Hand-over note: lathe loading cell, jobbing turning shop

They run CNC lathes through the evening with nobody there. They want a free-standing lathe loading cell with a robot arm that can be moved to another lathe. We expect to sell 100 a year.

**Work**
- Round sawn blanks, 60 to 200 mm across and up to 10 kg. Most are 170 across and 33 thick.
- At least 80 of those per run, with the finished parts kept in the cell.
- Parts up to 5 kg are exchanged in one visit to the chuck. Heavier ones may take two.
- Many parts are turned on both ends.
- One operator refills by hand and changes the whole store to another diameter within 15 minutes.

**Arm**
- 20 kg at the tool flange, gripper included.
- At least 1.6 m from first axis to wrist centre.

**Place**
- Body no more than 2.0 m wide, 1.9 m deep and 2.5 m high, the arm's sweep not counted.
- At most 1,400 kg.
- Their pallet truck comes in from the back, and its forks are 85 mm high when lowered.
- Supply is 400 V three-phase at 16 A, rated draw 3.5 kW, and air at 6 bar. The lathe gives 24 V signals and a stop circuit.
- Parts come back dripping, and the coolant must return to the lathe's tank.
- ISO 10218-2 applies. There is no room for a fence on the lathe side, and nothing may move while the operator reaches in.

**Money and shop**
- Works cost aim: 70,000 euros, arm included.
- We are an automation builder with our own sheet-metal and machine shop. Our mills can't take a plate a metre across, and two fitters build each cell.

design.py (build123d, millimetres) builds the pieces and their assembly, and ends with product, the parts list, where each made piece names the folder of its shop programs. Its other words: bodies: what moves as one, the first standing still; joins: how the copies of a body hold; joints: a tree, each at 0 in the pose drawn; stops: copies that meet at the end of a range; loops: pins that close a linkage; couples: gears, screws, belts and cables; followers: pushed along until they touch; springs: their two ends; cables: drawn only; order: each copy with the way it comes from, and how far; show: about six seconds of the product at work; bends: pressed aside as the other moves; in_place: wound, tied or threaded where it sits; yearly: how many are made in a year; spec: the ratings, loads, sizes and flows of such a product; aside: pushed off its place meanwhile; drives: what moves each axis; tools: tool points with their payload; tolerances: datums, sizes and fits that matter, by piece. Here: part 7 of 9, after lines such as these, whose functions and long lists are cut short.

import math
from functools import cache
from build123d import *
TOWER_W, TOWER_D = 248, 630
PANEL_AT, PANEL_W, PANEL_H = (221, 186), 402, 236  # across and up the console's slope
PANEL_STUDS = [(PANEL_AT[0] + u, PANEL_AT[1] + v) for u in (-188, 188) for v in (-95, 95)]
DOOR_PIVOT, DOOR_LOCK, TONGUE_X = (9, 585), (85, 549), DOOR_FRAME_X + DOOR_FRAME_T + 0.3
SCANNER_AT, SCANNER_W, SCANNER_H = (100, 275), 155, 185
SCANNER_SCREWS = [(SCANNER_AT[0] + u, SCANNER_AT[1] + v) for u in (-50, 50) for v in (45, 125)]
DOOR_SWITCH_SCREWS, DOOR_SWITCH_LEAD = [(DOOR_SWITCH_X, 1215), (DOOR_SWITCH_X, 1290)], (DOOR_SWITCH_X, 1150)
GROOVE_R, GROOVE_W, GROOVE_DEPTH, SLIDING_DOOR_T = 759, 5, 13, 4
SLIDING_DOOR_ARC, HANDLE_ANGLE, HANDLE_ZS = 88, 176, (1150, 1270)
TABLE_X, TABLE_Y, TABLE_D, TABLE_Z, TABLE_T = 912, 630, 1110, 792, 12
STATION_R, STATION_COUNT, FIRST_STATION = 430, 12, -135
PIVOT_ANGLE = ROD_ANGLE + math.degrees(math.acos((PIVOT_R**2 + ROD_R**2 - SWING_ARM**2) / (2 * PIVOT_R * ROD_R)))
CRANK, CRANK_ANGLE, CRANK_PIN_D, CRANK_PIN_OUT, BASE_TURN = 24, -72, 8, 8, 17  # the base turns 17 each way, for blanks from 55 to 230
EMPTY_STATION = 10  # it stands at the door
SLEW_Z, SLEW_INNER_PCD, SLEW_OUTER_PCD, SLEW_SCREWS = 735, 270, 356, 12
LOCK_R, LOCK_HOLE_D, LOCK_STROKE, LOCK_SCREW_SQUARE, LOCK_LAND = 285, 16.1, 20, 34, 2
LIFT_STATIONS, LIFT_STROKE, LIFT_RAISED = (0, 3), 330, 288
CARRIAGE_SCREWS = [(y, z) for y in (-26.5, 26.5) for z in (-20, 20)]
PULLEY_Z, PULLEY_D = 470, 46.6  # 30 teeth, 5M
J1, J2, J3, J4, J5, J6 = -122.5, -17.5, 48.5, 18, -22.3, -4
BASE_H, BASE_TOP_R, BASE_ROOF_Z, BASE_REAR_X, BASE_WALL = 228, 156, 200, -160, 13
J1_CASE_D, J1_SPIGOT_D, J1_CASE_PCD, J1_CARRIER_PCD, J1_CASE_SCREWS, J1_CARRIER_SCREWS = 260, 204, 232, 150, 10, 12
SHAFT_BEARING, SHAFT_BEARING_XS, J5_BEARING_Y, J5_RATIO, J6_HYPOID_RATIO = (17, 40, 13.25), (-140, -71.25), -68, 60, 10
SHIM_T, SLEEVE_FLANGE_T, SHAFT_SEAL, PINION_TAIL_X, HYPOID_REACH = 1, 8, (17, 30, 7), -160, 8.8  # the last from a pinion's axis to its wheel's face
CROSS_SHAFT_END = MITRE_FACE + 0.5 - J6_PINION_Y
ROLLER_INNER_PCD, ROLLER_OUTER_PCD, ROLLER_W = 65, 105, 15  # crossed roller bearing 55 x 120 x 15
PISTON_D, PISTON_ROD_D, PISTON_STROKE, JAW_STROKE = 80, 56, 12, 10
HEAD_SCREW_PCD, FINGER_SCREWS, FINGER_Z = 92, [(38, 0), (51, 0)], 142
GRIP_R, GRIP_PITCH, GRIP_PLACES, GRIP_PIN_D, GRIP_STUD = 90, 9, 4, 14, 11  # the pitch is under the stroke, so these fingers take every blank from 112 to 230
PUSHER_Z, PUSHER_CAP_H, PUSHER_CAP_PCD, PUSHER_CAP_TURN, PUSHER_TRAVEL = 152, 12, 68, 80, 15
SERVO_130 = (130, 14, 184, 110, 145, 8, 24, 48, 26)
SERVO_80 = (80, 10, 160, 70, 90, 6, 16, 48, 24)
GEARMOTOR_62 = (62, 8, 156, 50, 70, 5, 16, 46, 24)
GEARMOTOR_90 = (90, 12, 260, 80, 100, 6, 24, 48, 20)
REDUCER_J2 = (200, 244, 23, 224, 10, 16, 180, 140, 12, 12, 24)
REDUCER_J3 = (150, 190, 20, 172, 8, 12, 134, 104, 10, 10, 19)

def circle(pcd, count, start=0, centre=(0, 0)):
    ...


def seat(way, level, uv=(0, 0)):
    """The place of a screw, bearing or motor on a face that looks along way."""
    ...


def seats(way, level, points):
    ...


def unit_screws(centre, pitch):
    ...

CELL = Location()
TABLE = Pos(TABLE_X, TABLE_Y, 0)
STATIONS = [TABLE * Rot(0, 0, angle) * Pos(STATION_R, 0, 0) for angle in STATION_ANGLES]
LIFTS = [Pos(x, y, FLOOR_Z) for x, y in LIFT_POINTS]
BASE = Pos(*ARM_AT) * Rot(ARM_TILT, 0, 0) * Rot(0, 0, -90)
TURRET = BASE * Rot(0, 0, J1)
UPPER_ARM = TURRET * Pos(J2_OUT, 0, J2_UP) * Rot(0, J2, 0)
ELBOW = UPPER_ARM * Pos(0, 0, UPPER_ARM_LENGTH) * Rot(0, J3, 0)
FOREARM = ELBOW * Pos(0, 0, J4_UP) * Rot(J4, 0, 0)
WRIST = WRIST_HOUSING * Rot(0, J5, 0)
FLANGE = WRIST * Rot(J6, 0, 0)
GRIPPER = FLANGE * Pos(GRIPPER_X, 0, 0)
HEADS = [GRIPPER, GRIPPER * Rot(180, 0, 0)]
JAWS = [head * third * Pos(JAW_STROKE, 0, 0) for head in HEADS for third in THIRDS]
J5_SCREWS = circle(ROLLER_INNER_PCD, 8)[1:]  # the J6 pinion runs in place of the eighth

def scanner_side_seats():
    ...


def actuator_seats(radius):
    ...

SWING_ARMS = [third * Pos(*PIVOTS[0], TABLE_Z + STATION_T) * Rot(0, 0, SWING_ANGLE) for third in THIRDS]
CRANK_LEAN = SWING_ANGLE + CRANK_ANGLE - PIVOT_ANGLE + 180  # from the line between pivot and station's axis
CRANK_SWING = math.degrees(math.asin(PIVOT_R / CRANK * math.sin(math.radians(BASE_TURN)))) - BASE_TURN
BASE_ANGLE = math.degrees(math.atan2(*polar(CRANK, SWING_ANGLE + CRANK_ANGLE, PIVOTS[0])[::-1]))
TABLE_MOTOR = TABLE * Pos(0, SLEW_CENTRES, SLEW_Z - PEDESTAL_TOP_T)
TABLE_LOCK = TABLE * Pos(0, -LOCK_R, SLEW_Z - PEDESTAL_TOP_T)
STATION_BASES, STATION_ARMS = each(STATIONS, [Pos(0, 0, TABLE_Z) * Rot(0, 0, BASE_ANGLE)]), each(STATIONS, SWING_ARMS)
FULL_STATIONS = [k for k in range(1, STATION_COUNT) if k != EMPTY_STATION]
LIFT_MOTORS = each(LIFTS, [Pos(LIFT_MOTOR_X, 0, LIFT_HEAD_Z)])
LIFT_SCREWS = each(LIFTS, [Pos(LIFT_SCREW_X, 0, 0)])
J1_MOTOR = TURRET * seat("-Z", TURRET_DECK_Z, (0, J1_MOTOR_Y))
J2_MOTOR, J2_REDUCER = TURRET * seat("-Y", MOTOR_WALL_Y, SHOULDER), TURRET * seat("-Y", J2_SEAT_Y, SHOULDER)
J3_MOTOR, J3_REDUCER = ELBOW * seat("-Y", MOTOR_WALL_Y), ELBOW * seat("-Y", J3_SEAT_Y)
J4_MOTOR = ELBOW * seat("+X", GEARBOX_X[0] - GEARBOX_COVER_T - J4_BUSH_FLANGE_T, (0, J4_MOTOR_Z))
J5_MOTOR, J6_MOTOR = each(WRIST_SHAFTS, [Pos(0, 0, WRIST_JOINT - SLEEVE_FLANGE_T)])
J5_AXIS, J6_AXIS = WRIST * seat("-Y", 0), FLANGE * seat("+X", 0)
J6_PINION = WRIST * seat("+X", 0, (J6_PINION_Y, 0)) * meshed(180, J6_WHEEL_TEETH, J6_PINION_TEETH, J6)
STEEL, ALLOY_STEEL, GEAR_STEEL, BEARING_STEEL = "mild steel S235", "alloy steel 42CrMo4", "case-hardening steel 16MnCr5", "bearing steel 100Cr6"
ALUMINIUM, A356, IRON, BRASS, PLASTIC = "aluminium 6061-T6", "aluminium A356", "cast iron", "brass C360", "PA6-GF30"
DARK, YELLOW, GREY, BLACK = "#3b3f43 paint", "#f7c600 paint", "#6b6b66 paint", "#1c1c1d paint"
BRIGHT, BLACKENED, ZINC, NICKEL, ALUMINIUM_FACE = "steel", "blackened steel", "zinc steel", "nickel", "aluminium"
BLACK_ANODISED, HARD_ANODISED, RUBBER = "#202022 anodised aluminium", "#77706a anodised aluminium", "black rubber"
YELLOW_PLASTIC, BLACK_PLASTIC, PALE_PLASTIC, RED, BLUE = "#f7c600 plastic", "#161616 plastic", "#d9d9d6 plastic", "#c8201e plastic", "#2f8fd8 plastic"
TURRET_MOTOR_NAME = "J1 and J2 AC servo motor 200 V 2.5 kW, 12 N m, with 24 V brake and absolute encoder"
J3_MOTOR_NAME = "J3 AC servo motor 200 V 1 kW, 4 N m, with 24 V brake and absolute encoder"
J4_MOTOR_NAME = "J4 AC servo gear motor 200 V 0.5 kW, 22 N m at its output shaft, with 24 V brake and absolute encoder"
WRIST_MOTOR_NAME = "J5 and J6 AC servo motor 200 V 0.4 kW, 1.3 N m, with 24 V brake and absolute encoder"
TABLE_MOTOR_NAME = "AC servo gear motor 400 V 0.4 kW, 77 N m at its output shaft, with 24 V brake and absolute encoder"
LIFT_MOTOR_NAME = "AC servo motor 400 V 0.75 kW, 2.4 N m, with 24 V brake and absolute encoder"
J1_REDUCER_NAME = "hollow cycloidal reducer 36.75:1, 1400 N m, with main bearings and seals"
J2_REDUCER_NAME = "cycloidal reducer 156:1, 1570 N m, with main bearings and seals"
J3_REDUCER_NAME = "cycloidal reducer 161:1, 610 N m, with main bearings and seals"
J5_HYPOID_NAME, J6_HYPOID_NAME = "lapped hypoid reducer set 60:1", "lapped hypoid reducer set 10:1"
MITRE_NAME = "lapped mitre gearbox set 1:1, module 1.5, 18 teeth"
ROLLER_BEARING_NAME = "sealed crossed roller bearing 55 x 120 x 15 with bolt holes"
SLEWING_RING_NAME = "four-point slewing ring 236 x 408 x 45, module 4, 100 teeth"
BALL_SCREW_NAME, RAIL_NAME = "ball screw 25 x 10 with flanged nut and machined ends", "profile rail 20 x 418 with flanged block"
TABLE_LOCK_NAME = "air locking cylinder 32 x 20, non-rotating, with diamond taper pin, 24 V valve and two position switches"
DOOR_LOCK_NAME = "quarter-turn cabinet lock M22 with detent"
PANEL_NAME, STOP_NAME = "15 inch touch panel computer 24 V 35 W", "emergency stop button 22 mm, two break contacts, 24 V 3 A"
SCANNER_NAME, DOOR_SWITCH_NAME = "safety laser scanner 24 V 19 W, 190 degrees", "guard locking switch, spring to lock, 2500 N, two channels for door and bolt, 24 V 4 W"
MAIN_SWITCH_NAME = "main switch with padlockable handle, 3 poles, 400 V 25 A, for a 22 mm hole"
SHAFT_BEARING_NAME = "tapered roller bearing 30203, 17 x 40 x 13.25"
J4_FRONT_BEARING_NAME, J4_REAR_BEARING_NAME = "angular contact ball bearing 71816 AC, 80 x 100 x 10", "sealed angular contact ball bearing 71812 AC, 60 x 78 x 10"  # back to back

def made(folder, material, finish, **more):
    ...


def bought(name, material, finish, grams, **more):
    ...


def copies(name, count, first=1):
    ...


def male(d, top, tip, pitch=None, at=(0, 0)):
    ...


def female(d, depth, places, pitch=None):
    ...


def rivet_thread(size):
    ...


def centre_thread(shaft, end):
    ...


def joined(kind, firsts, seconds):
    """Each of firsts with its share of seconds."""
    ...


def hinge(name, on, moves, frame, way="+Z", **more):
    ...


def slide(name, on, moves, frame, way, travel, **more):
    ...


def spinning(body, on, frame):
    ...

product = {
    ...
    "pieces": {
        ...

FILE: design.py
        "Shelf arm": made("shelf_arm", STEEL, DARK),
        "Regrip plate": made("regrip_plate", STEEL, DARK),
        "Shelf rivet nut": bought("blind rivet nut M8, flat head, sheet 3-5.5, steel", STEEL, ZINC, 7.3, threads=rivet_thread(8)),
        "Shelf screw": {"bought": "ISO7380 M8x30", "finish": ZINC},
        "Front panel": made("front_panel", STEEL, DARK),
        "Panel screw": {"bought": "ISO7380 M6x20"},
        "Deck": made("deck", STEEL, DARK),
        "Deck collar": made("deck_collar", STEEL, DARK),
        "Rod wiper": bought("press-in diaphragm wiper 20 for a 40 mm hole", "rubber NBR", RUBBER, 4),
        "Gutter": made("gutter", STEEL, DARK),
        "Gutter end": made("gutter_end", STEEL, DARK),
        "Deck drain": bought("flush drain fitting M25x1.5 with sealed flange and hose tail", BRASS, NICKEL, 55, threads=male(25, 0, -10, 1.5)),
        "Trim screw": {"bought": "ISO7380 M6x10"},
        "Deck bead": bought("bead of oil-proof polyurethane sealant", "TPU", "#3b3f43 plastic", 30),
        # Tower
        "Tower cabinet": made("tower_cabinet", STEEL, DARK),
        "Tower hood": made("tower_hood", STEEL, DARK),
        "Tower roof": made("tower_roof", STEEL, DARK),
        "Tower shelf": made("tower_shelf", STEEL, DARK),
        "Tower back": made("tower_back", STEEL, DARK),
        "Recess panel": made("recess_panel", STEEL, DARK),
        "Mounting plate": made("mounting_plate", STEEL, DARK),
        "Hinge lug": made("hinge_lug", STEEL, DARK),
        "Door frame": made("door_frame", STEEL, DARK),
        "Sensor arm": made("sensor_arm", STEEL, DARK),
        "Sensor tab": made("sensor_tab", STEEL, DARK),
        "Stack sensor": bought("laser stack-top sensor 24 V 1 W", PLASTIC, BLUE, 40),
        "Window stud": bought("weld stud M5x14", STEEL, ZINC, 2, threads=male(5, 14, 1)),
        "Window pane": made("window_pane", "PC", "clear"),
        "Window frame": made("window_frame", STEEL, DARK),
        "Stud nut": {"bought": "ISO4032 M5"},
        "Tower door": made("tower_door", STEEL, DARK),
        "Door seal": bought("self-adhesive hollow door seal 14 x 25, with vulcanised corners", "rubber NBR", RUBBER, 330, flexible=True),
        "Hinge washer": bought("nylon spacer 6.1 x 12 x 3", "PA6", BLACK_PLASTIC, 1),
        "Hinge screw": bought("shoulder screw 6 x 5, M5", STEEL, BRIGHT, 4, threads=male(5, -5.2, -10)),
        "Lock barrel": bought(DOOR_LOCK_NAME, "zinc", "chrome", 35, threads=male(22, 0, -16, 1.5)),
        "Lock insert": bought(DOOR_LOCK_NAME, "zinc", "chrome", 25, threads=female(5, 12, [seat("-Z", -TONGUE_X - 2.9)])),
        "Lock tongue": bought("cabinet lock tongue 45, square hole 8", STEEL, ZINC, 18),
        "Lock tongue screw": {"bought": "ISO7380 M5x10"},
        "Console": made("console", STEEL, DARK),
        "Console cheek": made("console_cheek", STEEL, DARK),
        "Console nut": {"bought": "CLINCH M5"},
        "Console screw": {"bought": "ISO4762 M5x8"},
        "Touch panel": bought(PANEL_NAME, ALUMINIUM, "#3a3d40 paint", 3400, threads=[stud for u, v in PANEL_STUDS for stud in male(5, 0, -10, at=(u - PANEL_AT[0], v - PANEL_AT[1]))]),
        "Touch glass": bought(PANEL_NAME, "glass", "#c4cad2 paint", 130),
        "Stop button": bought(STOP_NAME, PLASTIC, "#f5c400 plastic", 45, threads=male(22, 0, -15, 1.5)),
        "Stop head": bought(STOP_NAME, PLASTIC, RED, 20),
        "Ring nut": bought("lock nut M22x1.5", BRASS, NICKEL, 11, threads=female(22, 5, [Pos(0, 0, 5)], 1.5)),
        "Scanner bracket": made("scanner_bracket", STEEL, BLACK),
        "Scanner housing": bought(SCANNER_NAME, ALUMINIUM, YELLOW, 2700, threads=female(6, 12, seats("+Y", 0, [(x - SCANNER_AT[0], z - SCANNER_AT[1]) for x, z in SCANNER_SCREWS])) + female(6, 22, scanner_side_seats())),
        "Scanner window": bought(SCANNER_NAME, "PC", BLACK_PLASTIC, 450),
        "Scanner plug": bought(SCANNER_NAME, PLASTIC, BLACK_PLASTIC, 150),
        "Scanner screw": {"bought": "ISO4762 M6x20", "finish": ZINC},
        "Scanner gland": bought("cable gland M16x1.5", BRASS, NICKEL, 22, threads=male(16, 0, -8, 1.5)),
        "Gland nut": bought("lock nut M16x1.5", BRASS, NICKEL, 5, threads=female(16, 4, [Pos(0, 0, 4)], 1.5)),
        "Supply gland": bought("cable gland M25x1.5", BRASS, NICKEL, 55, threads=male(25, 0, -9, 1.5)),
        "Supply gland nut": bought("lock nut M25x1.5", BRASS, NICKEL, 10, threads=female(25, 4, [Pos(0, 0, 4)], 1.5)),
        "Filter fan": bought("filter fan 24 V 6 W, 60 m3/h", PLASTIC, BLACK_PLASTIC, 600),
        "Outlet filter": bought("outlet filter with louvres and mat, for a 92 mm cut-out", PLASTIC, BLACK_PLASTIC, 130),
        "Sheet rivet nut": bought("blind rivet nut M4, reduced head, sheet 0.5-3, steel", STEEL, ZINC, 1.1, threads=rivet_thread(4)),
        "Filter fan screw": {"bought": "ISO7380 M4x16"},
        "Main switch handle": bought(MAIN_SWITCH_NAME, PLASTIC, RED, 70, threads=male(22, 0, -14, 1.5)),
        "Main switch": bought(MAIN_SWITCH_NAME, PLASTIC, PALE_PLASTIC, 160, threads=female(22, 14, [seat("-Z", 0)], 1.5)),
        "Reset button": bought("reset button 22 mm, one make contact, 24 V 3 A", PLASTIC, BLUE, 35, threads=male(22, 0, -42, 1.5)),
        "Earth stud": bought("weld stud M5x14", STEEL, ZINC, 2, threads=male(5, 14, 1)),
        "Earth lug": bought("cable lug for an M5 earth stud, 4 mm2", "copper", NICKEL, 0.5),
        "Earth screw": {"bought": "ISO4762 M5x10"},
        # Switchgear and controller
        "DIN rail": bought("top-hat rail EN 60715, 35 x 7.5 x 440", STEEL, ZINC, 155),
        "Plate rivet nut": bought("blind rivet nut M5, reduced head, sheet 0.5-3, steel", STEEL, ZINC, 1.6, threads=rivet_thread(5)),
        "DIN rail screw": {"bought": "ISO7380 M5x16"},
        "Main breaker": bought("circuit breaker, 3 poles, 400 V 16 A", PLASTIC, PALE_PLASTIC, 400),
        "Contactor": bought("contactor 400 V 25 A, 24 V coil, with mirror contacts", PLASTIC, PALE_PLASTIC, 580),
        "Safety relay": bought("configurable two-channel safety relay with monitored reset and delayed outputs, 24 V 5 W", PLASTIC, "#f5c400 plastic", 420),
        "Power supply": bought("fused power supply 400 V to 24 V 20 A", PLASTIC, ALUMINIUM_FACE, 1500),
        "Cell controller": bought("PLC with inputs and outputs, 24 V 12 W", PLASTIC, PALE_PLASTIC, 550),
        "Terminal row": bought("terminal blocks 4 mm2 with earth terminals, 400 V 32 A", PLASTIC, PALE_PLASTIC, 260),
        "Servo drive": bought("servo drive 400 V 6 A peak, with safe torque off and brake output", ALUMINIUM, BLACK, 1500),
        "Servo drive screw": {"bought": "ISO4762 M5x16"},
        "Board standoff": {"bought": "STANDOFF M3x10"},
        "Interface board": made("interface_board", "FR4", "green paint"),

        "Board screw": {"bought": "ISO4762 M3x6"},
        "Arm amplifier": bought("six-axis servo amplifier 200 V, 80 A peak an axis, with brake outputs and regenerative resistor 16 ohm 400 W", ALUMINIUM, ALUMINIUM_FACE, 15000),
        "Arm controller": bought("robot controller rack with main board and stop board, 200 V 150 W", STEEL, YELLOW, 6000),
        "Transformer": bought("three-phase transformer 400 V to 200 V, 3 kVA, with thermal cut-out", STEEL, GREY, 38000),
        "Controller screw": {"bought": "ISO4762 M6x10"},
        "Drip roof": made("drip_roof", "galvanised steel DX51D", ZINC),
        "Drip roof screw": {"bought": "ISO4762 M6x8"},
        "Grease nipple": bought("bulkhead grease nipple M10x1 for 4 mm line", STEEL, ZINC, 14, threads=male(10, 0, -14, 1)),
        "Grease nipple nut": bought("lock nut M10x1", STEEL, ZINC, 2, threads=female(10, 3, [Pos(0, 0, 3)], 1)),
        "Duct grommet": bought("open grommet for a 70 mm hole in 2 mm sheet", "rubber EPDM", RUBBER, 14),
        "Duct entry": bought("membrane cable entry IP54 for a 70 mm hole, eleven leads", "rubber NBR", RUBBER, 36),
        "Shelf entry": bought("membrane cable entry IP54 for a 40 mm hole, seven leads", "rubber NBR", RUBBER, 13),
        "Shelf grommet": bought("membrane cable entry IP54 for a 40 mm hole, one lead", "rubber NBR", RUBBER, 14),  # the one in the floor lets condensate out
        "Lead grommet": bought("push-in sealing grommet for a 4 mm lead in a 12.5 mm hole", "rubber NBR", RUBBER, 2),
        "Air unit": bought("filter regulator with lockable shut-off and dump valve and pressure switch, G1/4, 6 bar", ALUMINIUM, BLACK, 650),
        # Rear screen and sliding door
        "Door track": made("door_track", "aluminium 6063-T6", ALUMINIUM_FACE),
        "Track lug": made("track_lug", STEEL, DARK),
        "Track screw": {"bought": "ISO4762 M6x35"},
        "Stile": made("stile", STEEL, DARK),
        "Stile spacer": bought("spacer 5 x 9 x 16", STEEL, ZINC, 5),
        "Stile screw": {"bought": "ISO7380 M5x30"},
        "Rear screen": made("rear_screen", "aluminium 5052-H32", "#e9e6dc paint"),
        "Screen screw": {"bought": "ISO7380 M5x12"},
        "Sliding door": made("sliding_door", "PC", "clear"),
        "Door handle": bought("bow handle, 120 between its M5 holes", PLASTIC, BLACK_PLASTIC, 35, threads=female(5, 14, seats("-Z", 0, unit_screws((0, 0), HANDLE_ZS[1] - HANDLE_ZS[0])))),
        "Door handle screw": {"bought": "ISO7380 M5x16"},
        "Door glide": bought("sliding door glide 20 x 24 x 8 with an M5 insert", "acetal (POM)", BLACK_PLASTIC, 6, threads=female(5, 8, [seat("-Z", 0)])),
        "Door buffer": bought("track buffer for a 5 mm groove", "rubber NBR", RUBBER, 2),
        "Door switch": bought(DOOR_SWITCH_NAME, "zinc", "#c8201e paint", 550, threads=female(5, 12, seats("-Y", TOWER_D, DOOR_SWITCH_SCREWS))),
        "Door switch actuator": bought("radius actuator for a guard locking switch, with two M5 holes", "stainless steel 304", BRIGHT, 160, threads=female(5, 12, actuator_seats(GROOVE_R - SLIDING_DOOR_T / 2))),
        # Table
        "Slewing inner ring": bought(SLEWING_RING_NAME, ALLOY_STEEL, BRIGHT, 9300),
        "Slewing outer ring": bought(SLEWING_RING_NAME, ALLOY_STEEL, BRIGHT, 12800, threads=female(10, 22, seats("+Z", TABLE_Z - TABLE_T - SLEW_Z, circle(SLEW_OUTER_PCD, SLEW_SCREWS)))),
        "Slewing ring screw": {"bought": "ISO4762 M10x40"},
        "Slewing ring dowel": {"bought": "ISO2338 8x24"},
        "Table motor stator": bought(TABLE_MOTOR_NAME, STEEL, BLACK, 4120),
        "Table motor rotor": bought(TABLE_MOTOR_NAME, STEEL, BRIGHT, 2030, threads=centre_thread(GEARMOTOR_90[6], Pos(0, 0, GEARMOTOR_90[7]))),
        "Table motor brake": bought(TABLE_MOTOR_NAME, STEEL, BLACK, 1050),
        "Table motor encoder": bought(TABLE_MOTOR_NAME, PLASTIC, RED, 300),
        "Table motor screw": {"bought": "ISO4762 M6x25"},
        "Table pinion": made("table_pinion", GEAR_STEEL, BLACKENED),
        "Pinion screw": {"bought": "ISO7380 M8x16"},
        "Lock cylinder": bought(TABLE_LOCK_NAME, ALUMINIUM, ALUMINIUM_FACE, 210),
        "Lock pin": bought(TABLE_LOCK_NAME, STEEL, BRIGHT, 190),
        "Lock cylinder screw": {"bought": "ISO4762 M5x60"},
        "Table": made("table", STEEL, BLACK),
        "Table screw": {"bought": "ISO4762 M10x30", "finish": ZINC},
        "Station base": made("station_base", STEEL, BLACKENED),
        "Swing arm": made("swing_arm", "structural steel S355", BLACKENED),
        "Crank pin": {"bought": "ISO2338 8x28"},
        "Pivot washer": bought("wave spring washer 15 x 22 x 0.25, for 15 mm shaft, 35 N", "spring steel", BRIGHT, 0.4, flexible=True),
        "Pivot sleeve": made("pivot_sleeve", "steel C45", BLACKENED),
        "Guide rod": made("guide_rod", "hardened shaft steel", BLACKENED),
        "Swing arm screw": {"bought": "ISO4762 M10x55"},
        "Stop block": made("stop_block", STEEL, ZINC),
        "Stop block screw": {"bought": "ISO7380 M5x25", "finish": ZINC},
        "Station clamp screw": {"bought": "ISO4762 M6x20", "finish": ZINC},
        "Carrier plate": made("carrier_plate", STEEL, BLACKENED),
        "Carrier hub": made("carrier_hub", STEEL, BLACKENED),
        "Hub bush": bought("plain bronze bush 22 x 28 x 20, DIN 1850", "phosphor bronze", "bronze", 41),
        "Last blanks": bought("two sawn blanks 172 x 33", ALUMINIUM, ALUMINIUM_FACE, 4140, prop=True),
        "Blank stack": bought("ten sawn blanks 172 x 33", ALUMINIUM, ALUMINIUM_FACE, 20700, prop=True),
        # Stack lifts
        "Lift foot": made("lift_foot", ALUMINIUM, ALUMINIUM_FACE),
        "Lift foot washer": bought("heavy washer DIN 7349, 6.4 x 17 x 3", STEEL, ZINC, 4.6),
        "Lift foot screw": {"bought": "ISO4762 M6x30"},
        "Lift column": made("lift_column", ALUMINIUM, ALUMINIUM_FACE),
        "Lift head": made("lift_head", ALUMINIUM, ALUMINIUM_FACE),
        "Column screw": {"bought": "ISO4762 M8x30"},
        "Lift rail": bought(RAIL_NAME, BEARING_STEEL, BRIGHT, 920),
        "Rail block": bought(RAIL_NAME, BEARING_STEEL, BRIGHT, 400, threads=female(6, 10, seats("+X", 30, CARRIAGE_SCREWS))),
        "Lift rail screw": {"bought": "ISO4762 M5x20"},
        "Lift carriage": made("lift_carriage", ALUMINIUM, ALUMINIUM_FACE),
        "Carriage screw": {"bought": "ISO4762 M6x80"},
        "Ball screw": bought(BALL_SCREW_NAME, BEARING_STEEL, BRIGHT, 1700, threads=centre_thread(16, Pos(0, 0, PULLEY_Z + 24))),
        "Ball nut": bought(BALL_SCREW_NAME, BEARING_STEEL, BRIGHT, 520),
        "Ball nut screw": {"bought": "ISO4762 M6x25"},
        "Lift bearing outer ring": {"bought": "BEARING 6004"},
        "Lift bearing inner ring": {"bought": "BEARING 6004"},
        "Push rod": made("push_rod", "steel C45", BRIGHT),
        "Push rod screw": {"bought": "ISO4762 M10x50"},
        "Rod bush": bought("flanged sintered bush 20 x 26 x 23", "sintered bronze", "bronze", 38),
        "Lift motor stator": bought(LIFT_MOTOR_NAME, STEEL, BLACK, 1980),
        "Lift motor rotor": bought(LIFT_MOTOR_NAME, STEEL, BRIGHT, 970, threads=centre_thread(SERVO_80[6], Pos(0, 0, SERVO_80[7]))),
        "Lift motor brake": bought(LIFT_MOTOR_NAME, STEEL, BLACK, 500),
        "Lift motor encoder": bought(LIFT_MOTOR_NAME, PLASTIC, RED, 140),
        "Lift motor screw": {"bought": "ISO4762 M6x40"},
        "Lift motor nut": bought("serrated flange nut M6, class 8, zinc plated, DIN 6923", STEEL, ZINC, 3.8, threads=female(6, 6, [Pos(0, 0, 6)])),
        "Lift pulley": bought("timing pulley 5M, 30 teeth, keyed bore 16", ALUMINIUM, ALUMINIUM_FACE, 100),
        "End disc screw": {"bought": "ISO7380 M5x12"},
        "Lift belt": bought("timing belt 420-5M-20", "rubber", RUBBER, 30),
        # Arm: base and J1
        "Arm base": made("arm_base", IRON, GREY),
        "Foot washer": {"bought": "ISO7089 M16", "finish": ZINC},
        "Foot bolt": {"bought": "ISO4762 M16x50", "finish": ZINC},
        "Foot dowel": {"bought": "ISO2338 12x30"},
        "J1 stop collar": bought("spacer 13 x 24 x 20", "steel C45", BLACKENED, 50),
        "J1 stop bolt": {"bought": "ISO4762 M12x40"},
        "J1 buffer": bought("polyurethane buffer ring 17.5 x 24 x 11", "TPU", BLACK_PLASTIC, 3),
        "Plug box": made("plug_box", STEEL, DARK),
        "Plug plate": made("plug_plate", STEEL, DARK),
        "Plug box screw": {"bought": "ISO4762 M6x75"},
        "Base socket": bought("keyed circular socket with its plug, 37 poles, 250 V 46 A", ALUMINIUM, BLACK, 190, threads=male(40, 0, -18, 1.5)),
        "Base socket nut": bought("lock nut M40x1.5", BRASS, NICKEL, 24, threads=female(40, 5, [Pos(0, 0, 5)], 1.5)),
        "Encoder battery": bought("panel battery holder with a 6 V cell for the encoders", PLASTIC, BLACK_PLASTIC, 45, threads=male(20, 0, -14, 1.5)),
        "Socket nut": bought("lock nut M20x1.5", BRASS, NICKEL, 6, threads=female(20, 4, [Pos(0, 0, 4)], 1.5)),
        "J1 reducer carrier": bought(J1_REDUCER_NAME, ALLOY_STEEL, BRIGHT, 10500, threads=female(12, 24, seats("-Z", BASE_H, circle(J1_CARRIER_PCD, J1_CARRIER_SCREWS)))),
        "J1 reducer case": bought(J1_REDUCER_NAME, ALLOY_STEEL, BLACK, 9200),
        "J1 reducer input": bought(J1_REDUCER_NAME, ALLOY_STEEL, BRIGHT, 1700),
        "J1 carrier screw": {"bought": "ISO4762 M12x50"},
        "J1 case screw": {"bought": "ISO4762 M10x60"},
        "J1 O-ring": {"bought": "ORING 207x3"},
        "J1 centre gear": made("j1_centre_gear", GEAR_STEEL, BRIGHT),
        "J1 gear bearing outer ring": bought("thin section ball bearing 6816-2RS, 80 x 100 x 10", BEARING_STEEL, BRIGHT, 90),
        "J1 gear bearing inner ring": bought("thin section ball bearing 6816-2RS, 80 x 100 x 10", BEARING_STEEL, BRIGHT, 60),
        "Turret motor stator": bought(TURRET_MOTOR_NAME, STEEL, BLACK, 5780),
        "Turret motor rotor": bought(TURRET_MOTOR_NAME, STEEL, BRIGHT, 2840, threads=centre_thread(SERVO_130[6], Pos(0, 0, SERVO_130[7]))),
        "Turret motor brake": bought(TURRET_MOTOR_NAME, STEEL, BLACK, 1470),
        "Turret motor encoder": bought(TURRET_MOTOR_NAME, PLASTIC, RED, 420),
        "Turret motor screw": {"bought": "ISO4762 M8x25"},
        "J1 pinion": made("j1_pinion", GEAR_STEEL, BRIGHT),
        "End disc M8": made("end_disc_m8", ALLOY_STEEL, BRIGHT),
        # Arm: turret and J2
        "Turret": made("turret", IRON, YELLOW),
        "Turret cover": made("turret_cover", "ABS", YELLOW_PLASTIC),
        "Turret cover screw": {"bought": "ISO7380 M4x10"},
        "Grease plug": bought("screw plug M10 with a sealing face", STEEL, BLACKENED, 9, threads=male(10, 0, -9)),  # the last two close the upper arm's spare stop hole and the J4 oil room
        "Grease port plug": {"bought": "ISO4026 M10x10"},
        "Harness clamp": bought("lined twin cable clamp 18 and 8", ALUMINIUM, BLACK_ANODISED, 50),
        "Harness clamp screw": {"bought": "ISO4762 M5x35"},
        "J2 reducer case": bought(J2_REDUCER_NAME, ALLOY_STEEL, BLACK, 6800),
        "J2 reducer carrier": bought(J2_REDUCER_NAME, ALLOY_STEEL, BRIGHT, 14500, threads=female(REDUCER_J2[8], 22, seats("+Z", REDUCER_J2[2] + 8, circle(REDUCER_J2[7], REDUCER_J2[9])))),
        "J2 reducer input": bought(J2_REDUCER_NAME, ALLOY_STEEL, BRIGHT, 500),
        "J2 case screw": {"bought": "ISO4762 M10x30"},
        "J2 seat ring": made("j2_seat_ring", "wear steel 450 HB", BLACKENED),
        "J2 carrier screw": {"bought": "ISO4762 M12x55"},
        "J2 O-ring": {"bought": "ORING 203x3"},
        # Arm: upper arm and J3
        "Upper arm": made("upper_arm", A356, YELLOW),
        "Core plug": bought("blanking plug 36", "TPE", BLACK_PLASTIC, 6),
        "Arm grommet": bought("cable bush for a 48 mm hole", "TPE", BLACK_PLASTIC, 7),
        "J2 buffer": bought("stop buffer 56 x 22", "PA6", BLACK_PLASTIC, 55),
        "Buffer screw": {"bought": "ISO4762 M10x20"},
        "Shoulder cap": made("shoulder_cap", STEEL, YELLOW),
        "Elbow cap": made("elbow_cap", STEEL, YELLOW),
        "Hub cap screw": {"bought": "ISO7380 M5x12"},
        "J3 reducer case": bought(J3_REDUCER_NAME, ALLOY_STEEL, BLACK, 3400),
        "J3 reducer carrier": bought(J3_REDUCER_NAME, ALLOY_STEEL, BRIGHT, 7200, threads=female(REDUCER_J3[8], 22, seats("+Z", REDUCER_J3[2] + 8, circle(REDUCER_J3[7], REDUCER_J3[9])))),
        "J3 reducer input": bought(J3_REDUCER_NAME, ALLOY_STEEL, BRIGHT, 500),
        "J3 case screw": {"bought": "ISO4762 M8x30"},
        "J3 seat ring": made("j3_seat_ring", "wear steel 450 HB", BLACKENED),
        "J3 carrier screw": {"bought": "ISO4762 M10x55"},
        "J3 O-ring": {"bought": "ORING 153x3"},
        "J3 motor stator": bought(J3_MOTOR_NAME, STEEL, BLACK, 2360),
        "J3 motor rotor": bought(J3_MOTOR_NAME, STEEL, BRIGHT, 1160),
        "J3 motor brake": bought(J3_MOTOR_NAME, STEEL, BLACK, 600),
        "J3 motor encoder": bought(J3_MOTOR_NAME, PLASTIC, RED, 170),
        "J3 motor screw": {"bought": "ISO4762 M6x20"},
        # Arm: elbow and J4
        "Elbow casing": made("elbow_casing", A356, YELLOW),
        "Elbow cover": made("elbow_cover", "ABS", YELLOW_PLASTIC),
        "Elbow fitting screw": {"bought": "ISO4762 M5x12"},
        "Sight glass": bought("oil sight glass M16", BRASS, BLACKENED, 30, threads=male(16, 0, -10)),
        "Gearbox cover": made("gearbox_cover", ALUMINIUM, YELLOW),
        "Gearbox cover screw": {"bought": "ISO4762 M6x25"},
        "J4 motor stator": bought(J4_MOTOR_NAME, STEEL, BLACK, 1600),
        "J4 motor rotor": bought(J4_MOTOR_NAME, STEEL, BRIGHT, 780, threads=centre_thread(GEARMOTOR_62[6], Pos(0, 0, GEARMOTOR_62[7]))),
        "J4 motor brake": bought(J4_MOTOR_NAME, STEEL, BLACK, 410),
        "J4 motor encoder": bought(J4_MOTOR_NAME, PLASTIC, BLACK_PLASTIC, 120),
        "J4 motor screw": {"bought": "ISO4762 M5x20"},
        "J4 eccentric": made("j4_eccentric", "steel C45", BRIGHT),
        "J4 pinion": made("j4_pinion", GEAR_STEEL, BRIGHT),
        "End disc M5": made("end_disc_m5", ALLOY_STEEL, BRIGHT),
        "J4 spindle": made("j4_spindle", ALLOY_STEEL, BRIGHT),
        "J4 ring gear": made("j4_ring_gear", GEAR_STEEL, BRIGHT),
        "J4 key": bought("parallel key DIN 6885, low form, 18 x 7 x 56", "steel C45", BRIGHT, 51),
        "J4 seal sleeve": made("j4_seal_sleeve", GEAR_STEEL, BRIGHT),
        "J4 bearing shim": bought("shim ring 60 x 66 x 1, chosen in steps of 0.01 to preload the bearings with 1000 N", "spring steel", BRIGHT, 5),
        "J4 O-ring": {"bought": "ORING 56.4x2"},
        "J4 rear seal": bought("shaft seal 70 x 85 x 6", "rubber NBR", RUBBER, 16),
        "J4 front bearing outer ring": bought(J4_FRONT_BEARING_NAME, BEARING_STEEL, BRIGHT, 90),
        "J4 front bearing inner ring": bought(J4_FRONT_BEARING_NAME, BEARING_STEEL, BRIGHT, 60),
        "J4 rear bearing outer ring": bought(J4_REAR_BEARING_NAME, BEARING_STEEL, BRIGHT, 63),
        "J4 rear bearing inner ring": bought(J4_REAR_BEARING_NAME, BEARING_STEEL, BRIGHT, 42),
        "J4 seal": bought("shaft seal 85 x 100 x 9", "rubber NBR", RUBBER, 25),
        "J4 lock nut": bought("self-locking slotted nut M60x2", STEEL, BLACKENED, 160, threads=female(60, 11, [CELL], 2)),
        "Connector box": made("connector_box", STEEL, YELLOW),
        "Tool socket": bought("keyed circular socket with its plug, 12 poles, 24 V 3 A", BRASS, NICKEL, 70, threads=male(20, 0, -14, 1.5)),
        "Air bulkhead": bought("bulkhead push-in fitting for 8 mm tube", BRASS, NICKEL, 25, threads=male(14, 0, -16, 1)),
        "Air bulkhead nut": bought("lock nut M14x1", BRASS, NICKEL, 3, threads=female(14, 4, [Pos(0, 0, 4)], 1)),
        "Valve board": made("valve_board", "FR4", "green paint"),
        "Harness plug": bought("modular connector with six keyed plugs, 250 V 20 A", PLASTIC, BLACK_PLASTIC, 120, threads=female(4, 9, seats("-Z", 0, circle(60, 2)))),
        "Harness plug screw": {"bought": "ISO7380 M4x10"},
        "Valve plate": made("valve_plate", STEEL, BLACK),
        "Valve island": bought("two 5/2 solenoid valves on a manifold, 24 V 1 W each", ALUMINIUM, BLACK, 330),
        "Button box": bought("box with two push buttons, 24 V 2 A", PLASTIC, PALE_PLASTIC, 140),
        "Sensor splitter": bought("sensor splitter with six M12 ports, 24 V 2 A", PLASTIC, BLACK_PLASTIC, 260),
        "Unit screw": {"bought": "ISO4762 M4x16"},
        # Arm: forearm and J5
        "Forearm": made("forearm", A356, YELLOW),
        "J4 spindle screw": {"bought": "ISO4762 M6x16"},
        "Forearm cover": made("forearm_cover", "aluminium 5052-H32", YELLOW),
        "Forearm cover screw": {"bought": "ISO7380 M4x8"},
        "Wrist housing": made("wrist_housing", A356, YELLOW),
        "Wrist housing screw": {"bought": "ISO4762 M6x25"},
        "Wrist dowel": {"bought": "ISO2338 6x20"},
        "Wrist grease plug": {"bought": "ISO4026 M6x6"},
        "Wrist cover": made("wrist_cover", ALUMINIUM, YELLOW),
        "Wrist cover screw": {"bought": "ISO4762 M4x10"},
        "Wrist motor stator": bought(WRIST_MOTOR_NAME, STEEL, BLACK, 990),
        "Wrist motor rotor": bought(WRIST_MOTOR_NAME, STEEL, BRIGHT, 490),
        "Wrist motor brake": bought(WRIST_MOTOR_NAME, STEEL, BLACK, 250),
        "Wrist motor encoder": bought(WRIST_MOTOR_NAME, PLASTIC, RED, 70),
        "Wrist motor screw": {"bought": "ISO4762 M5x25"},
        "Shaft coupling": made("shaft_coupling", "steel C45", BRIGHT),
        "Bearing sleeve": made("bearing_sleeve", ALUMINIUM, ALUMINIUM_FACE),
        "Shaft key": bought("parallel key DIN 6885, 4 x 4 x 16", "steel C45", BRIGHT, 2),
        "Shaft seal": bought("shaft seal 17 x 30 x 7", "rubber NBR", RUBBER, 5),
        "Bearing shim": bought("shim pack 32 x 40 x 1, chosen in steps of 0.01 to set the pinion's depth or the preload", "spring steel", BRIGHT, 3),
        "Shaft bearing outer ring": bought(SHAFT_BEARING_NAME, BEARING_STEEL, BRIGHT, 50),
        "Shaft bearing inner ring": bought(SHAFT_BEARING_NAME, BEARING_STEEL, BRIGHT, 29),
        "J5 hypoid pinion": bought(J5_HYPOID_NAME, GEAR_STEEL, BRIGHT, 350),
        "J5 hypoid wheel": bought(J5_HYPOID_NAME, GEAR_STEEL, BRIGHT, 380, threads=female(5, 9.7, seats("-Z", ROLLER_W - J5_BEARING_Y + SHIM_T, J5_SCREWS))),
        "J5 wheel shim": made("j5_wheel_shim", "steel C45", BRIGHT),
        "Wrist bearing screw": {"bought": "ISO4762 M5x16"},
        "J5 wheel screw": {"bought": "ISO4762 M5x40"},
        # Arm: wrist and J6
        "Wrist body": made("wrist_body", A356, YELLOW),
        "Wrist cap": made("wrist_cap", "aluminium 5052-H32", YELLOW),
        "Conduit flange": made("conduit_flange", ALUMINIUM, YELLOW),
        "J6 hypoid pinion": bought(J6_HYPOID_NAME, GEAR_STEEL, BRIGHT, 350),
        "J6 hypoid wheel": bought(J6_HYPOID_NAME, GEAR_STEEL, BRIGHT, 440, threads=centre_thread(12, seat("-Z", CROSS_SHAFT_END))),
        "J6 wheel shim": bought("shim ring 12 x 16 x 1, chosen in steps of 0.01 to set the backlash", "spring steel", BRIGHT, 0.7),
        "Cross shaft bearing outer ring": bought("angular contact ball bearing 7001, 12 x 28 x 8", BEARING_STEEL, BRIGHT, 14),
        "Cross shaft bearing inner ring": bought("angular contact ball bearing 7001, 12 x 28 x 8", BEARING_STEEL, BRIGHT, 9),
        "Cross shaft spacer": bought("spacer 12 x 16 x 9, ground to the preload", STEEL, BRIGHT, 6),
        "Driving mitre gear": bought(MITRE_NAME, GEAR_STEEL, BRIGHT, 21),
        "Driven mitre gear": bought(MITRE_NAME, GEAR_STEEL, BRIGHT, 24),
        "Mitre screw": {"bought": "ISO7380 M4x10"},
        "End disc M4": made("end_disc_m4", ALLOY_STEEL, BRIGHT),
        "J6 pinion shaft": made("j6_pinion_shaft", GEAR_STEEL, BRIGHT),
        "J6 pinion bearing": bought("drawn cup needle bearing HK1012, 10 x 14 x 12", BEARING_STEEL, BRIGHT, 5),
        "J6 thrust washer": bought("thrust washer 10 x 18 x 1.9", "sintered bronze", "bronze", 2),
        "J6 thrust ring": bought("thrust ring 10 x 14 x 4, chosen to set the mitre gears' mesh", "phosphor bronze", "bronze", 3),
        "J6 eccentric": made("j6_eccentric", "steel C45", BRIGHT),
        "J6 eccentric screw": {"bought": "ISO4026 M4x6"},
        "J6 spindle": made("j6_spindle", GEAR_STEEL, BRIGHT),
        "J6 seal": bought("shaft seal 56 x 70 x 8", "rubber NBR", RUBBER, 14),
        "Wrist bearing outer ring": bought(ROLLER_BEARING_NAME, BEARING_STEEL, BLACKENED, 620),
        "Wrist bearing inner ring": bought(ROLLER_BEARING_NAME, BEARING_STEEL, BLACKENED, 380),
        "Tool flange": made("tool_flange", "steel C45", BLACKENED),
        "Tool flange screw": {"bought": "ISO4762 M5x30"},
        # Double gripper
        "Tool dowel": {"bought": "ISO2338 6x16"},
        "Gripper adapter": made("gripper_adapter", ALUMINIUM, BLACK_ANODISED),
        "Adapter screw": {"bought": "ISO4762 M6x20"},
        "Gripper block": made("gripper_block", ALUMINIUM, BLACK_ANODISED),
        "Gripper block screw": {"bought": "ISO4762 M8x80"},
        "Blanking screw": {"bought": "ISO7380 M5x8", "finish": ZINC},
        "Barrel dowel": {"bought": "ISO2338 4x10"},
        "Gripper barrel": made("gripper_barrel", ALUMINIUM, ALUMINIUM_FACE),
        "Gripper body": made("gripper_body", ALUMINIUM, HARD_ANODISED),
        "Gripper head screw": {"bought": "ISO4762 M5x70"},
        "Gripper piston": made("gripper_piston", ALUMINIUM, ALUMINIUM_FACE),
        "Piston seal": {"bought": "ORING 75x3"},
        "Rod seal": {"bought": "ORING 55x3"},
        "Wedge pin": bought("hardened dowel pin 5 m6 x 20, steel, ISO 8734", BEARING_STEEL, BRIGHT, 3),
        "Barrel seal": {"bought": "ORING 81x1.5"},
        "Piston magnet": {"bought": "MAGNET 6x3"},
        "Jaw switch": bought("magnetic cylinder sensor M5 with two switching points, 24 V 0.1 A", BRASS, NICKEL, 5, threads=male(5, 0, -6)),
        "Sensor holder": bought("holder for a 4 mm proximity switch on a round gripper", PLASTIC, BLACK_PLASTIC, 3),
        "Sensor holder screw": {"bought": "ISO4762 M3x10", "finish": ZINC},
        "Base jaw": made("base_jaw", ALLOY_STEEL, BRIGHT),
        "Gripper finger": made("gripper_finger", ALUMINIUM, HARD_ANODISED, threads=female(6, GRIP_STUD + 1, [Pos(GRIP_R, 0, FINGER_Z)])),
        "Finger screw": {"bought": "ISO4762 M5x25"},
        "Centring sleeve": bought("centring sleeve 5.5 x 8 x 5, hardened", ALLOY_STEEL, BRIGHT, 1),
        "Grip pin": made("grip_pin", "stainless steel 420", BRIGHT, threads=male(6, -2, -GRIP_STUD)),
        "Check valve": bought("double pilot check valve, 6 bar", ALUMINIUM, ALUMINIUM_FACE, 70),
        "Check valve screw": {"bought": "ISO4762 M4x20"},
        "Push-in fitting": bought("push-in fitting M3 for 4 mm tube", BRASS, BLUE, 3, threads=male(3, 0, -3)),
        "Pusher cap": made("pusher_cap", ALUMINIUM, HARD_ANODISED),
        "Pusher cap screw": {"bought": "ISO4762 M4x12"},
        "Pusher stem": made("pusher_stem", "stainless steel 303", BRIGHT),
        "Pusher stop": bought("spacer 8 x 10 x 19", BRASS, NICKEL, 4),
        "Pusher spring": made("pusher_spring", "spring steel", BRIGHT),
        "Pusher star": made("pusher_star", "stainless steel 304", BRIGHT),
        "Pusher screw": {"bought": "ISO10642 M4x12"},
        "Pusher key": bought("parallel key DIN 6885, 2 x 2 x 20", "steel C45", BRIGHT, 0.6),
    },
    "bodies": {
        "frame": ["Floor plate-1"],
        "tower door": ["Tower door-1", "Door seal-1", "Lock barrel-1", "Ring nut-4", "Earth stud-2", "Earth lug-2", "Stud nut-12"],
        "door lock": ["Lock insert-1", "Lock tongue-1", "Lock tongue screw-1"],
        "sliding door": ["Sliding door-1", "Door handle-1", *copies("Door handle screw", 2), *copies("Door glide", 2), *copies("Screen screw", 4, 11), "Door switch actuator-1"],
        "table": [
            "Slewing outer ring-1", *copies("Slewing ring dowel", 2, 3), "Table-1", *copies("Table screw", 12), *copies("Pivot sleeve", 36), *copies("Pivot washer", 36), *copies("Swing arm screw", 36),
            *copies("Stop block", 12), *copies("Stop block screw", 24), *copies("Station clamp screw", 12), *copies("Blank stack", 2), *copies("Blank stack", 7, 4),
            *[f"Station base-{k + 1}" for k in range(STATION_COUNT) if k != EMPTY_STATION],
            *[copy for k in range(STATION_COUNT) if k != EMPTY_STATION for part in ("Swing arm", "Crank pin", "Guide rod") for copy in copies(part, 3, 3 * k + 1)],
            *[f"{part}-{k + 1}" for k in range(STATION_COUNT) if k not in LIFT_STATIONS for part in ("Carrier plate", "Carrier hub", "Hub bush")],
        ],
        "station base": [f"Station base-{EMPTY_STATION + 1}"],
        **{f"swing arm {k}": [f"{part}-{3 * EMPTY_STATION + k}" for part in ("Swing arm", "Crank pin", "Guide rod")] for k in (1, 2, 3)},
        "table rotor": ["Table motor rotor-1", "Table pinion-1", "Pinion screw-1", "End disc M8-1"],
        "lock pin": ["Lock pin-1"],
        "stack 1": ["Carrier plate-1", "Carrier hub-1", "Hub bush-1", "Last blanks-1"],
        "stack 2": ["Carrier plate-4", "Carrier hub-4", "Hub bush-4", "Blank stack-3"],
        "carriage 1": ["Rail block-1", "Lift carriage-1", *copies("Carriage screw", 4), "Ball nut-1", *copies("Ball nut screw", 4), "Push rod-1", "Push rod screw-1"],
        "carriage 2": ["Rail block-2", "Lift carriage-2", *copies("Carriage screw", 4, 5), "Ball nut-2", *copies("Ball nut screw", 4, 5), "Push rod-2", "Push rod screw-2"],
        "lift screw 1": ["Ball screw-1", *copies("Lift bearing inner ring", 2), "Lift pulley-1", "End disc screw-1", "End disc M5-1"],
        "lift screw 2": ["Ball screw-2", *copies("Lift bearing inner ring", 2, 3), "Lift pulley-2", "End disc screw-2", "End disc M5-2"],
        "lift rotor 1": ["Lift motor rotor-1", "Lift pulley-3", "End disc screw-3", "End disc M5-3"],
        "lift rotor 2": ["Lift motor rotor-2", "Lift pulley-4", "End disc screw-4", "End disc M5-4"],
        "turret": [
            "J1 reducer case-1", *copies("J1 case screw", 10), "J1 O-ring-1", "J1 gear bearing outer ring-1", "Turret motor stator-1", "Turret motor brake-1", "Turret motor encoder-1",
            *copies("Turret motor screw", 4), "Turret-1", "Turret cover-1", *copies("Turret cover screw", 5), *copies("Grease plug", 2), *copies("Grease port plug", 3),
            "J2 reducer case-1", *copies("J2 case screw", 16), "J2 O-ring-1", "Turret motor stator-2", "Turret motor brake-2", "Turret motor encoder-2", *copies("Turret motor screw", 4, 5),
            *copies("Grease plug", 2, 3), "J1 stop collar-2", "J1 stop bolt-2", "Harness clamp-1", "Harness clamp screw-1",
        ],
        "J1 sleeve": ["J1 reducer input-1", "J1 centre gear-1", "J1 gear bearing inner ring-1"],
        "J1 rotor": ["Turret motor rotor-1", "J1 pinion-1", "Pinion screw-2", "End disc M8-2"],
        "upper arm": [
            "J2 reducer carrier-1", *copies("J2 carrier screw", 12), "Upper arm-1", *copies("Core plug", 3), "J2 buffer-1", "Buffer screw-1", "Grease plug-7",
            "Shoulder cap-1", "Elbow cap-1", *copies("Hub cap screw", 8), "J3 reducer carrier-1", *copies("J3 carrier screw", 10), "J2 seat ring-1", "J3 seat ring-1", *copies("Arm grommet", 2),
        ],
        "J2 rotor": ["J2 reducer input-1", "Turret motor rotor-2"],
        "elbow": [
            "J3 reducer case-1", *copies("J3 case screw", 12), "J3 O-ring-1", "J3 motor stator-1", "J3 motor brake-1", "J3 motor encoder-1", *copies("J3 motor screw", 4),
            "Elbow casing-1", "Elbow cover-1", *copies("Elbow fitting screw", 3), "Grease plug-8", "Sight glass-1", "Gearbox cover-1", *copies("Gearbox cover screw", 6),
            "J4 motor stator-1", "J4 motor brake-1", "J4 motor encoder-1", *copies("J4 motor screw", 4), "J4 front bearing outer ring-1", "J4 rear bearing outer ring-1",
            "J4 seal-1", "Connector box-1", *copies("Elbow fitting screw", 2, 4), "Tool socket-1", "Socket nut-2", "Air bulkhead-2", "Air bulkhead nut-2",
            *copies("Board standoff", 4, 5), "Valve board-1", *copies("Board screw", 4, 5), "Valve plate-1", *copies("Elbow fitting screw", 2, 6), "Valve island-1",
            "Button box-1", "Sensor splitter-1", *copies("Unit screw", 6), "J4 rear seal-1", "J4 eccentric-1", *copies("Grease plug", 2, 5),
            "Harness clamp-2", "Harness clamp screw-2", "Harness plug-1", *copies("Harness plug screw", 2),
        ],
        "J3 rotor": ["J3 reducer input-1", "J3 motor rotor-1"],
        "J4 rotor": ["J4 motor rotor-1", "J4 pinion-1", "End disc screw-5", "End disc M5-5"],
        "forearm": [
            "J4 spindle-1", "J4 ring gear-1", "J4 key-1", "J4 front bearing inner ring-1", "J4 rear bearing inner ring-1", "J4 lock nut-1", "Forearm-1",
            *copies("J4 spindle screw", 8), "Forearm cover-1", *copies("Forearm cover screw", 6), "Wrist housing-1", *copies("Wrist housing screw", 6), "Wrist cover-1",
            *copies("Wrist cover screw", 6), "Wrist motor stator-1", "Wrist motor brake-1", "Wrist motor encoder-1", *copies("Wrist motor screw", 4), "Wrist motor stator-2", "Wrist motor brake-2",
            "Wrist motor encoder-2", *copies("Wrist motor screw", 4, 5), *copies("Bearing sleeve", 2), *copies("Shaft bearing outer ring", 4), "Wrist bearing outer ring-1",
            *copies("Wrist bearing screw", 8), "J4 seal sleeve-1", "J4 bearing shim-1", "J4 O-ring-1", *copies("Wrist dowel", 2), *copies("Wrist grease plug", 2), *copies("Shaft seal", 2),
            *copies("Bearing shim", 2), *copies("Bearing shim", 2, 3),
        ],
        "J5 rotor": ["Wrist motor rotor-1", "Shaft coupling-1", "Shaft key-1", *copies("Shaft bearing inner ring", 2), "J5 hypoid pinion-1"],
        "J6 rotor": ["Wrist motor rotor-2", "Shaft coupling-2", "Shaft key-2", *copies("Shaft bearing inner ring", 2, 3), "J6 hypoid pinion-1"],
        "wrist": [
            "J5 hypoid wheel-1", "J5 wheel shim-1", "Wrist bearing inner ring-1", *copies("J5 wheel screw", 7), "Wrist body-1", "J6 eccentric-1", "J6 eccentric screw-1", *copies("Wrist grease plug", 2, 3), "Wrist cap-1", "Conduit flange-1", *copies("Wrist cover screw", 8, 7),
            *copies("Cross shaft bearing outer ring", 2), *copies("J6 pinion bearing", 2), "J6 seal-1", "Wrist bearing outer ring-2", *copies("Wrist bearing screw", 8, 9),
        ],
        "J6 cross shaft": ["J6 hypoid wheel-1", "J6 wheel shim-1", *copies("Cross shaft bearing inner ring", 2), "Cross shaft spacer-1", "Driving mitre gear-1", "Mitre screw-1", "End disc M4-1"],
        "J6 pinion": ["Driven mitre gear-1", "J6 pinion shaft-1", "J6 thrust washer-1", "J6 thrust ring-1"],
        "flange": [
            "J6 spindle-1", "Wrist bearing inner ring-2", "Tool flange-1", *copies("Tool flange screw", 8), "Tool dowel-1", "Gripper adapter-1", *copies("Adapter screw", 4),
            "Gripper block-1", "Blanking screw-1", *copies("Gripper block screw", 2), *copies("Gripper barrel", 2), *copies("Gripper body", 2), *copies("Gripper head screw", 6),
            *copies("Rod seal", 2), *copies("Barrel seal", 4), *copies("Jaw switch", 2), *copies("Sensor holder", 6), *copies("Sensor holder screw", 12), *copies("Check valve", 2), *copies("Check valve screw", 2),
            *copies("Push-in fitting", 4), *copies("Pusher cap", 2), *copies("Pusher cap screw", 6), "Pusher spring-1", *copies("Tool dowel", 2, 2), *copies("Barrel dowel", 4),
        ],
        "piston 1": ["Gripper piston-1", "Piston seal-1", *copies("Wedge pin", 3), "Piston magnet-1"],
        "piston 2": ["Gripper piston-2", "Piston seal-2", *copies("Wedge pin", 3, 4), "Piston magnet-2"],
        **{f"jaw {k}": [f"Base jaw-{k}", f"Gripper finger-{k}", *copies("Finger screw", 2, 2 * k - 1), *copies("Centring sleeve", 2, 2 * k - 1), f"Grip pin-{k}"] for k in range(1, 7)},
        "pusher": ["Pusher stem-1", "Pusher key-1", "Pusher stop-1", "Pusher star-1", "Pusher screw-1"],
    },
    "joins": [
        # Screws that turn or shake with the arm, table or lifts go in with thread lock. Motor flanges, gear covers and port plugs are bedded in anaerobic sealant, which isn't drawn
        # Frame
        *joined("weld", copies("Foot spacer", 5), ["Cross sill-1", "Cross sill-3", "Cross sill-4", "Cross sill-6", "Outrigger sill-1"]),
        *joined("crimp", copies("Frame rivet nut", 4), copies("Leg", 2)), *joined("crimp", copies("Frame rivet nut", 4, 5), ["Front rail-1"]), *joined("crimp", copies("Shelf rivet nut", 4), ["Hanging post-1"]), *joined("crimp", copies("Sheet rivet nut", 2, 9), ["Niche wall-1"]),
        *joined("weld", [*copies("Long sill", 2), "Middle sill-1", *copies("Cross sill", 6), "Pedestal-1", *copies("Leg", 2), "Niche wall-1", "Rear skirt-1"], ["Floor plate-1"]),
        *joined("weld", copies("Cross sill", 6), ["Middle sill-1"]), *joined("weld", copies("Cross sill", 6), copies("Long sill", 2)), *joined("weld", ["Long sill-1", "Middle sill-1"], ["Tower back-1"]),
        *joined("weld", copies("Leg", 2), ["Front rail-1"]), *joined("weld", copies("Deck tab", 4), ["Rear skirt-1"]), ["Pedestal top-1", "Pedestal-1", "weld"], ["Front rail-1", "Niche wall-1", "weld"], ["Rear skirt-1", "Rear upright-1", "weld"],
        *joined("weld", [*copies("Long cheek", 2), "Short cheek-1"], ["Arm plate-1"]), *joined("weld", [*copies("Long cheek", 2), "Short cheek-1"], ["Apron-1"]), *joined("weld", copies("Long cheek", 2), ["Middle sill-1"]), *joined("weld", copies("Long cheek", 2), ["Outrigger sill-1"]),
        *joined("weld", ["Short cheek-1", "Long cheek-2", *copies("Post rail", 2), "Post cap-1", "Post infill-1", "Post kick plate-1"], ["Front upright-1"]),
        *joined("weld", ["Middle sill-1", *copies("Post rail", 2), "Post cap-1", "Post infill-1", "Post kick plate-1", "Track lug-1"], ["Rear upright-1"]),
        *joined("weld", ["Crossbar-1", "Hanger cap-1", "Hanger foot-1"], ["Hanging post-1"]), *joined("weld", ["Shelf plate-1", "Regrip plate-1"], ["Shelf arm-1"]), ["Crossbar end-1", "Crossbar-1", "weld"],
        ["Sensor tab-1", "Hanger foot-1", "weld"], ["Door buffer-1", "Door track-1", "glue"],
        *joined("weld", ["Side rail-1", *copies("Track lug", 2, 3)], ["Front rail-1"]), ["Side rail-1", "Tower back-1", "weld"], *joined("crimp", copies("Frame rivet nut", 12, 9), ["Rear skirt-1"]),
        *joined("weld", ["Deck collar-1", "Gutter-1"], ["Deck-1"]), *joined("weld", copies("Gutter end", 2), ["Gutter-1"]), ["Deck bead-1", "Deck-1", "glue"], ["Deck bead-1", "Tower back-1", "glue"],
        *joined("press", copies("Post nut", 4), ["Post infill-1", "Post kick plate-1"]),
        # Tower
        *joined("weld", ["Tower hood-1", "Tower back-1", "Tower shelf-1", "Tower shelf-2", *copies("Hinge lug", 2), "Door frame-1", "Rear skirt-1"], ["Tower cabinet-1"]),
        *joined("weld", ["Tower roof-1", "Tower back-1", "Tower shelf-3", *copies("Window stud", 6), "Track lug-2"], ["Tower hood-1"]),
        *joined("weld", [*copies("Tower shelf", 3), "Mounting plate-1", "Sensor arm-1"], ["Tower back-1"]), *joined("weld", copies("Tower shelf", 2, 2), ["Recess panel-1"]), ["Console cheek-1", "Console-1", "weld"],
        *joined("press", copies("Board standoff", 4), ["Mounting plate-1"]), *joined("press", copies("Console nut", 2), ["Console-1"]), ["Touch glass-1", "Touch panel-1", "glue"],
        *joined("crimp", copies("Plate rivet nut", 12), ["Mounting plate-1"]), *joined("crimp", copies("Sheet rivet nut", 8), ["Tower cabinet-1", "Niche wall-1"]), *joined("weld", copies("Earth stud", 3), ["Mounting plate-1", "Tower door-1", "Console-1"]),
        ["Door seal-1", "Tower door-1", "glue"], *joined("crimp", copies("Sheet rivet nut", 4, 11), ["Tower cabinet-1"]),
        *joined("snap", ["Main breaker-1", *copies("Contactor", 2), "Safety relay-1", "Power supply-1"], ["DIN rail-1"]), *joined("snap", ["Cell controller-1", "Terminal row-1"], ["DIN rail-2"]),
        # Table and lifts
        *[join for part in ("Guide rod", "Crank pin") for join in joined("press", copies(part, 36), copies("Swing arm", 36))],
        *joined("weld", copies("Carrier hub", 12), copies("Carrier plate", 12)), *joined("press", copies("Hub bush", 12), copies("Carrier hub", 12)),
        *joined("rests", ["Last blanks-1", *copies("Blank stack", 10)], [f"Carrier plate-{k + 1}" for k in (0, *FULL_STATIONS)]),
        *[[f"Carrier plate-{k + 1}", screw, "rests"] for k in range(STATION_COUNT) if k not in LIFT_STATIONS for screw in copies("Swing arm screw", 3, 3 * k + 1)],
        *joined("press", copies("Rod bush", 2), copies("Lift head", 2)),
        *joined("press", copies("Lift bearing inner ring", 4), copies("Ball screw", 2)), *joined("press", copies("Lift bearing outer ring", 4), ["Lift foot-1", "Lift head-1", "Lift foot-2", "Lift head-2"]),
        # Arm
        ["Plug box-1", "Plug plate-1", "weld"], *joined("press", copies("Core plug", 3), ["Upper arm-1"]), *joined("press", copies("Board standoff", 4, 5), ["Connector box-1"]),
        ["J1 gear bearing inner ring-1", "J1 reducer input-1", "press"],
        *joined("press", ["J4 front bearing outer ring-1", "J4 seal-1"], ["Elbow casing-1"]), ["J4 rear bearing outer ring-1", "Gearbox cover-1", "press"], ["J4 front bearing inner ring-1", "J4 spindle-1", "press"],
        *joined("press", copies("Shaft bearing inner ring", 4), ["J5 hypoid pinion-1", "J6 hypoid pinion-1"]),  # k5 seats, drawn at their nominal size
        *joined("press", [*copies("Cross shaft bearing outer ring", 2), "J6 seal-1"], ["Wrist body-1"]), *joined("press", copies("J6 pinion bearing", 2), ["J6 eccentric-1"]), ["Driven mitre gear-1", "J6 pinion shaft-1", "glue"],
        ["Tool dowel-1", "Tool flange-1", "press"],  # m6 in H7, and shut in by the bearing and the adapter
        *joined("press", copies("Slewing ring dowel", 4), ["Slewing inner ring-1", "Slewing outer ring-1"]), *joined("press", copies("Foot dowel", 2), ["Arm plate-1"]), *joined("press", copies("Wrist dowel", 2), ["Forearm-1"]),
        *joined("press", copies("Tool dowel", 2, 2) + copies("Barrel dowel", 4), ["Gripper block-1"]), *joined("press", copies("Centring sleeve", 12), copies("Base jaw", 6)),

        *joined("press", ["Duct entry-1", "Lead grommet-1"], ["Tower back-1"]), ["Lead grommet-2", "Tower hood-1", "press"], *joined("press", ["Shelf grommet-1", "Shelf entry-1", "Shelf grommet-2"], copies("Tower shelf", 3)),
        *joined("press", copies("Arm grommet", 2), ["Upper arm-1"]), *joined("press", copies("Rod wiper", 2), ["Deck-1"]), *joined("press", copies("Shaft seal", 2), copies("Bearing sleeve", 2)), ["J4 rear seal-1", "Gearbox cover-1", "press"],
        ["J4 ring gear-1", "J4 spindle-1", "press"], ["J1 buffer-1", "J1 stop bolt-1", "press"], ["Pusher key-1", "Pusher stem-1", "glue"],
        *joined("glue", copies("Wedge pin", 6), copies("Gripper piston", 2)), *joined("glue", copies("Piston magnet", 2), copies("Gripper piston", 2)),
    ],
    "joints": [
        # The arm's ranges are its own; in the cell the controller's zones keep it clear of frame, deck, floor and harness. J1 meets its stop bolts at 172, J2 its lugs at -105 and 165
        hinge("J1", "frame", "turret", BASE, range=[-170 - J1, 170 - J1]),
        hinge("J2", "turret", "upper arm", UPPER_ARM, "+Y", range=[-100 - J2, 160 - J2]),
        hinge("J3", "upper arm", "elbow", ELBOW, "+Y", range=[-273 - J3, 185 - J3]),
        hinge("J4", "elbow", "forearm", FOREARM, "+X", range=[-200 - J4, 200 - J4]),
        hinge("J5", "forearm", "wrist", WRIST, "+Y", range=[-180 - J5, 180 - J5]),
        hinge("J6", "wrist", "flange", FLANGE, "+X", range=[-450 - J6, 450 - J6]),
        spinning("J1 sleeve", "turret", TURRET), spinning("J1 rotor", "turret", J1_MOTOR), spinning("J2 rotor", "turret", J2_MOTOR),
        spinning("J3 rotor", "elbow", J3_MOTOR), spinning("J4 rotor", "elbow", J4_MOTOR), spinning("J5 rotor", "forearm", J5_MOTOR),
        spinning("J6 rotor", "forearm", J6_MOTOR), spinning("J6 cross shaft", "wrist", J5_AXIS), spinning("J6 pinion", "wrist", J6_PINION),
        *[slide(f"grip {k}", "flange", f"piston {k}", head, "+Z", [0, PISTON_STROKE]) for k, head in enumerate(HEADS, 1)],
        *[slide(f"jaw {k}", "flange", f"jaw {k}", jaw, "+X", [-JAW_STROKE, 0]) for k, jaw in enumerate(JAWS, 1)],
        slide("pusher", "flange", "pusher", GRIPPER, "+Z", [-PUSHER_TRAVEL, 0]),
        hinge("table", "frame", "table", TABLE, range=[-180, 180], after={"lift 1": -LIFT_RAISED, "table lock": -LOCK_STROKE}),
        spinning("table rotor", "frame", TABLE_MOTOR),
        # All twelve stations are set in this way. Only the empty one's joints are listed, as the others stay clamped round their stacks
        hinge(
            "station", "table", "station base", STATION_BASES[EMPTY_STATION], range=[PIVOT_ANGLE - BASE_ANGLE + side * BASE_TURN for side in (-1, 1)],
            holds_by=[f"Station clamp screw-{EMPTY_STATION + 1}", f"Station base-{EMPTY_STATION + 1}"],
        ),
        *[hinge(f"swing arm {k}", "table", f"swing arm {k}", arm, range=[side * CRANK_SWING - CRANK_LEAN for side in (-1, 1)]) for k, arm in enumerate(STATIONS[EMPTY_STATION] * SWING_ARMS, 1)],
        slide("table lock", "frame", "lock pin", TABLE_LOCK, "+Z", [-LOCK_STROKE, 0]),
        slide("lift 1", "frame", "carriage 1", LIFTS[0], "+Z", [-LIFT_RAISED, LIFT_STROKE - LIFT_RAISED]),
        slide("lift 2", "frame", "carriage 2", LIFTS[1], "+Z", [0, LIFT_STROKE]),
        *[spinning(f"lift screw {k}", "frame", place) for k, place in enumerate(LIFT_SCREWS, 1)],
        *[spinning(f"lift rotor {k}", "frame", place) for k, place in enumerate(LIFT_MOTORS, 1)],
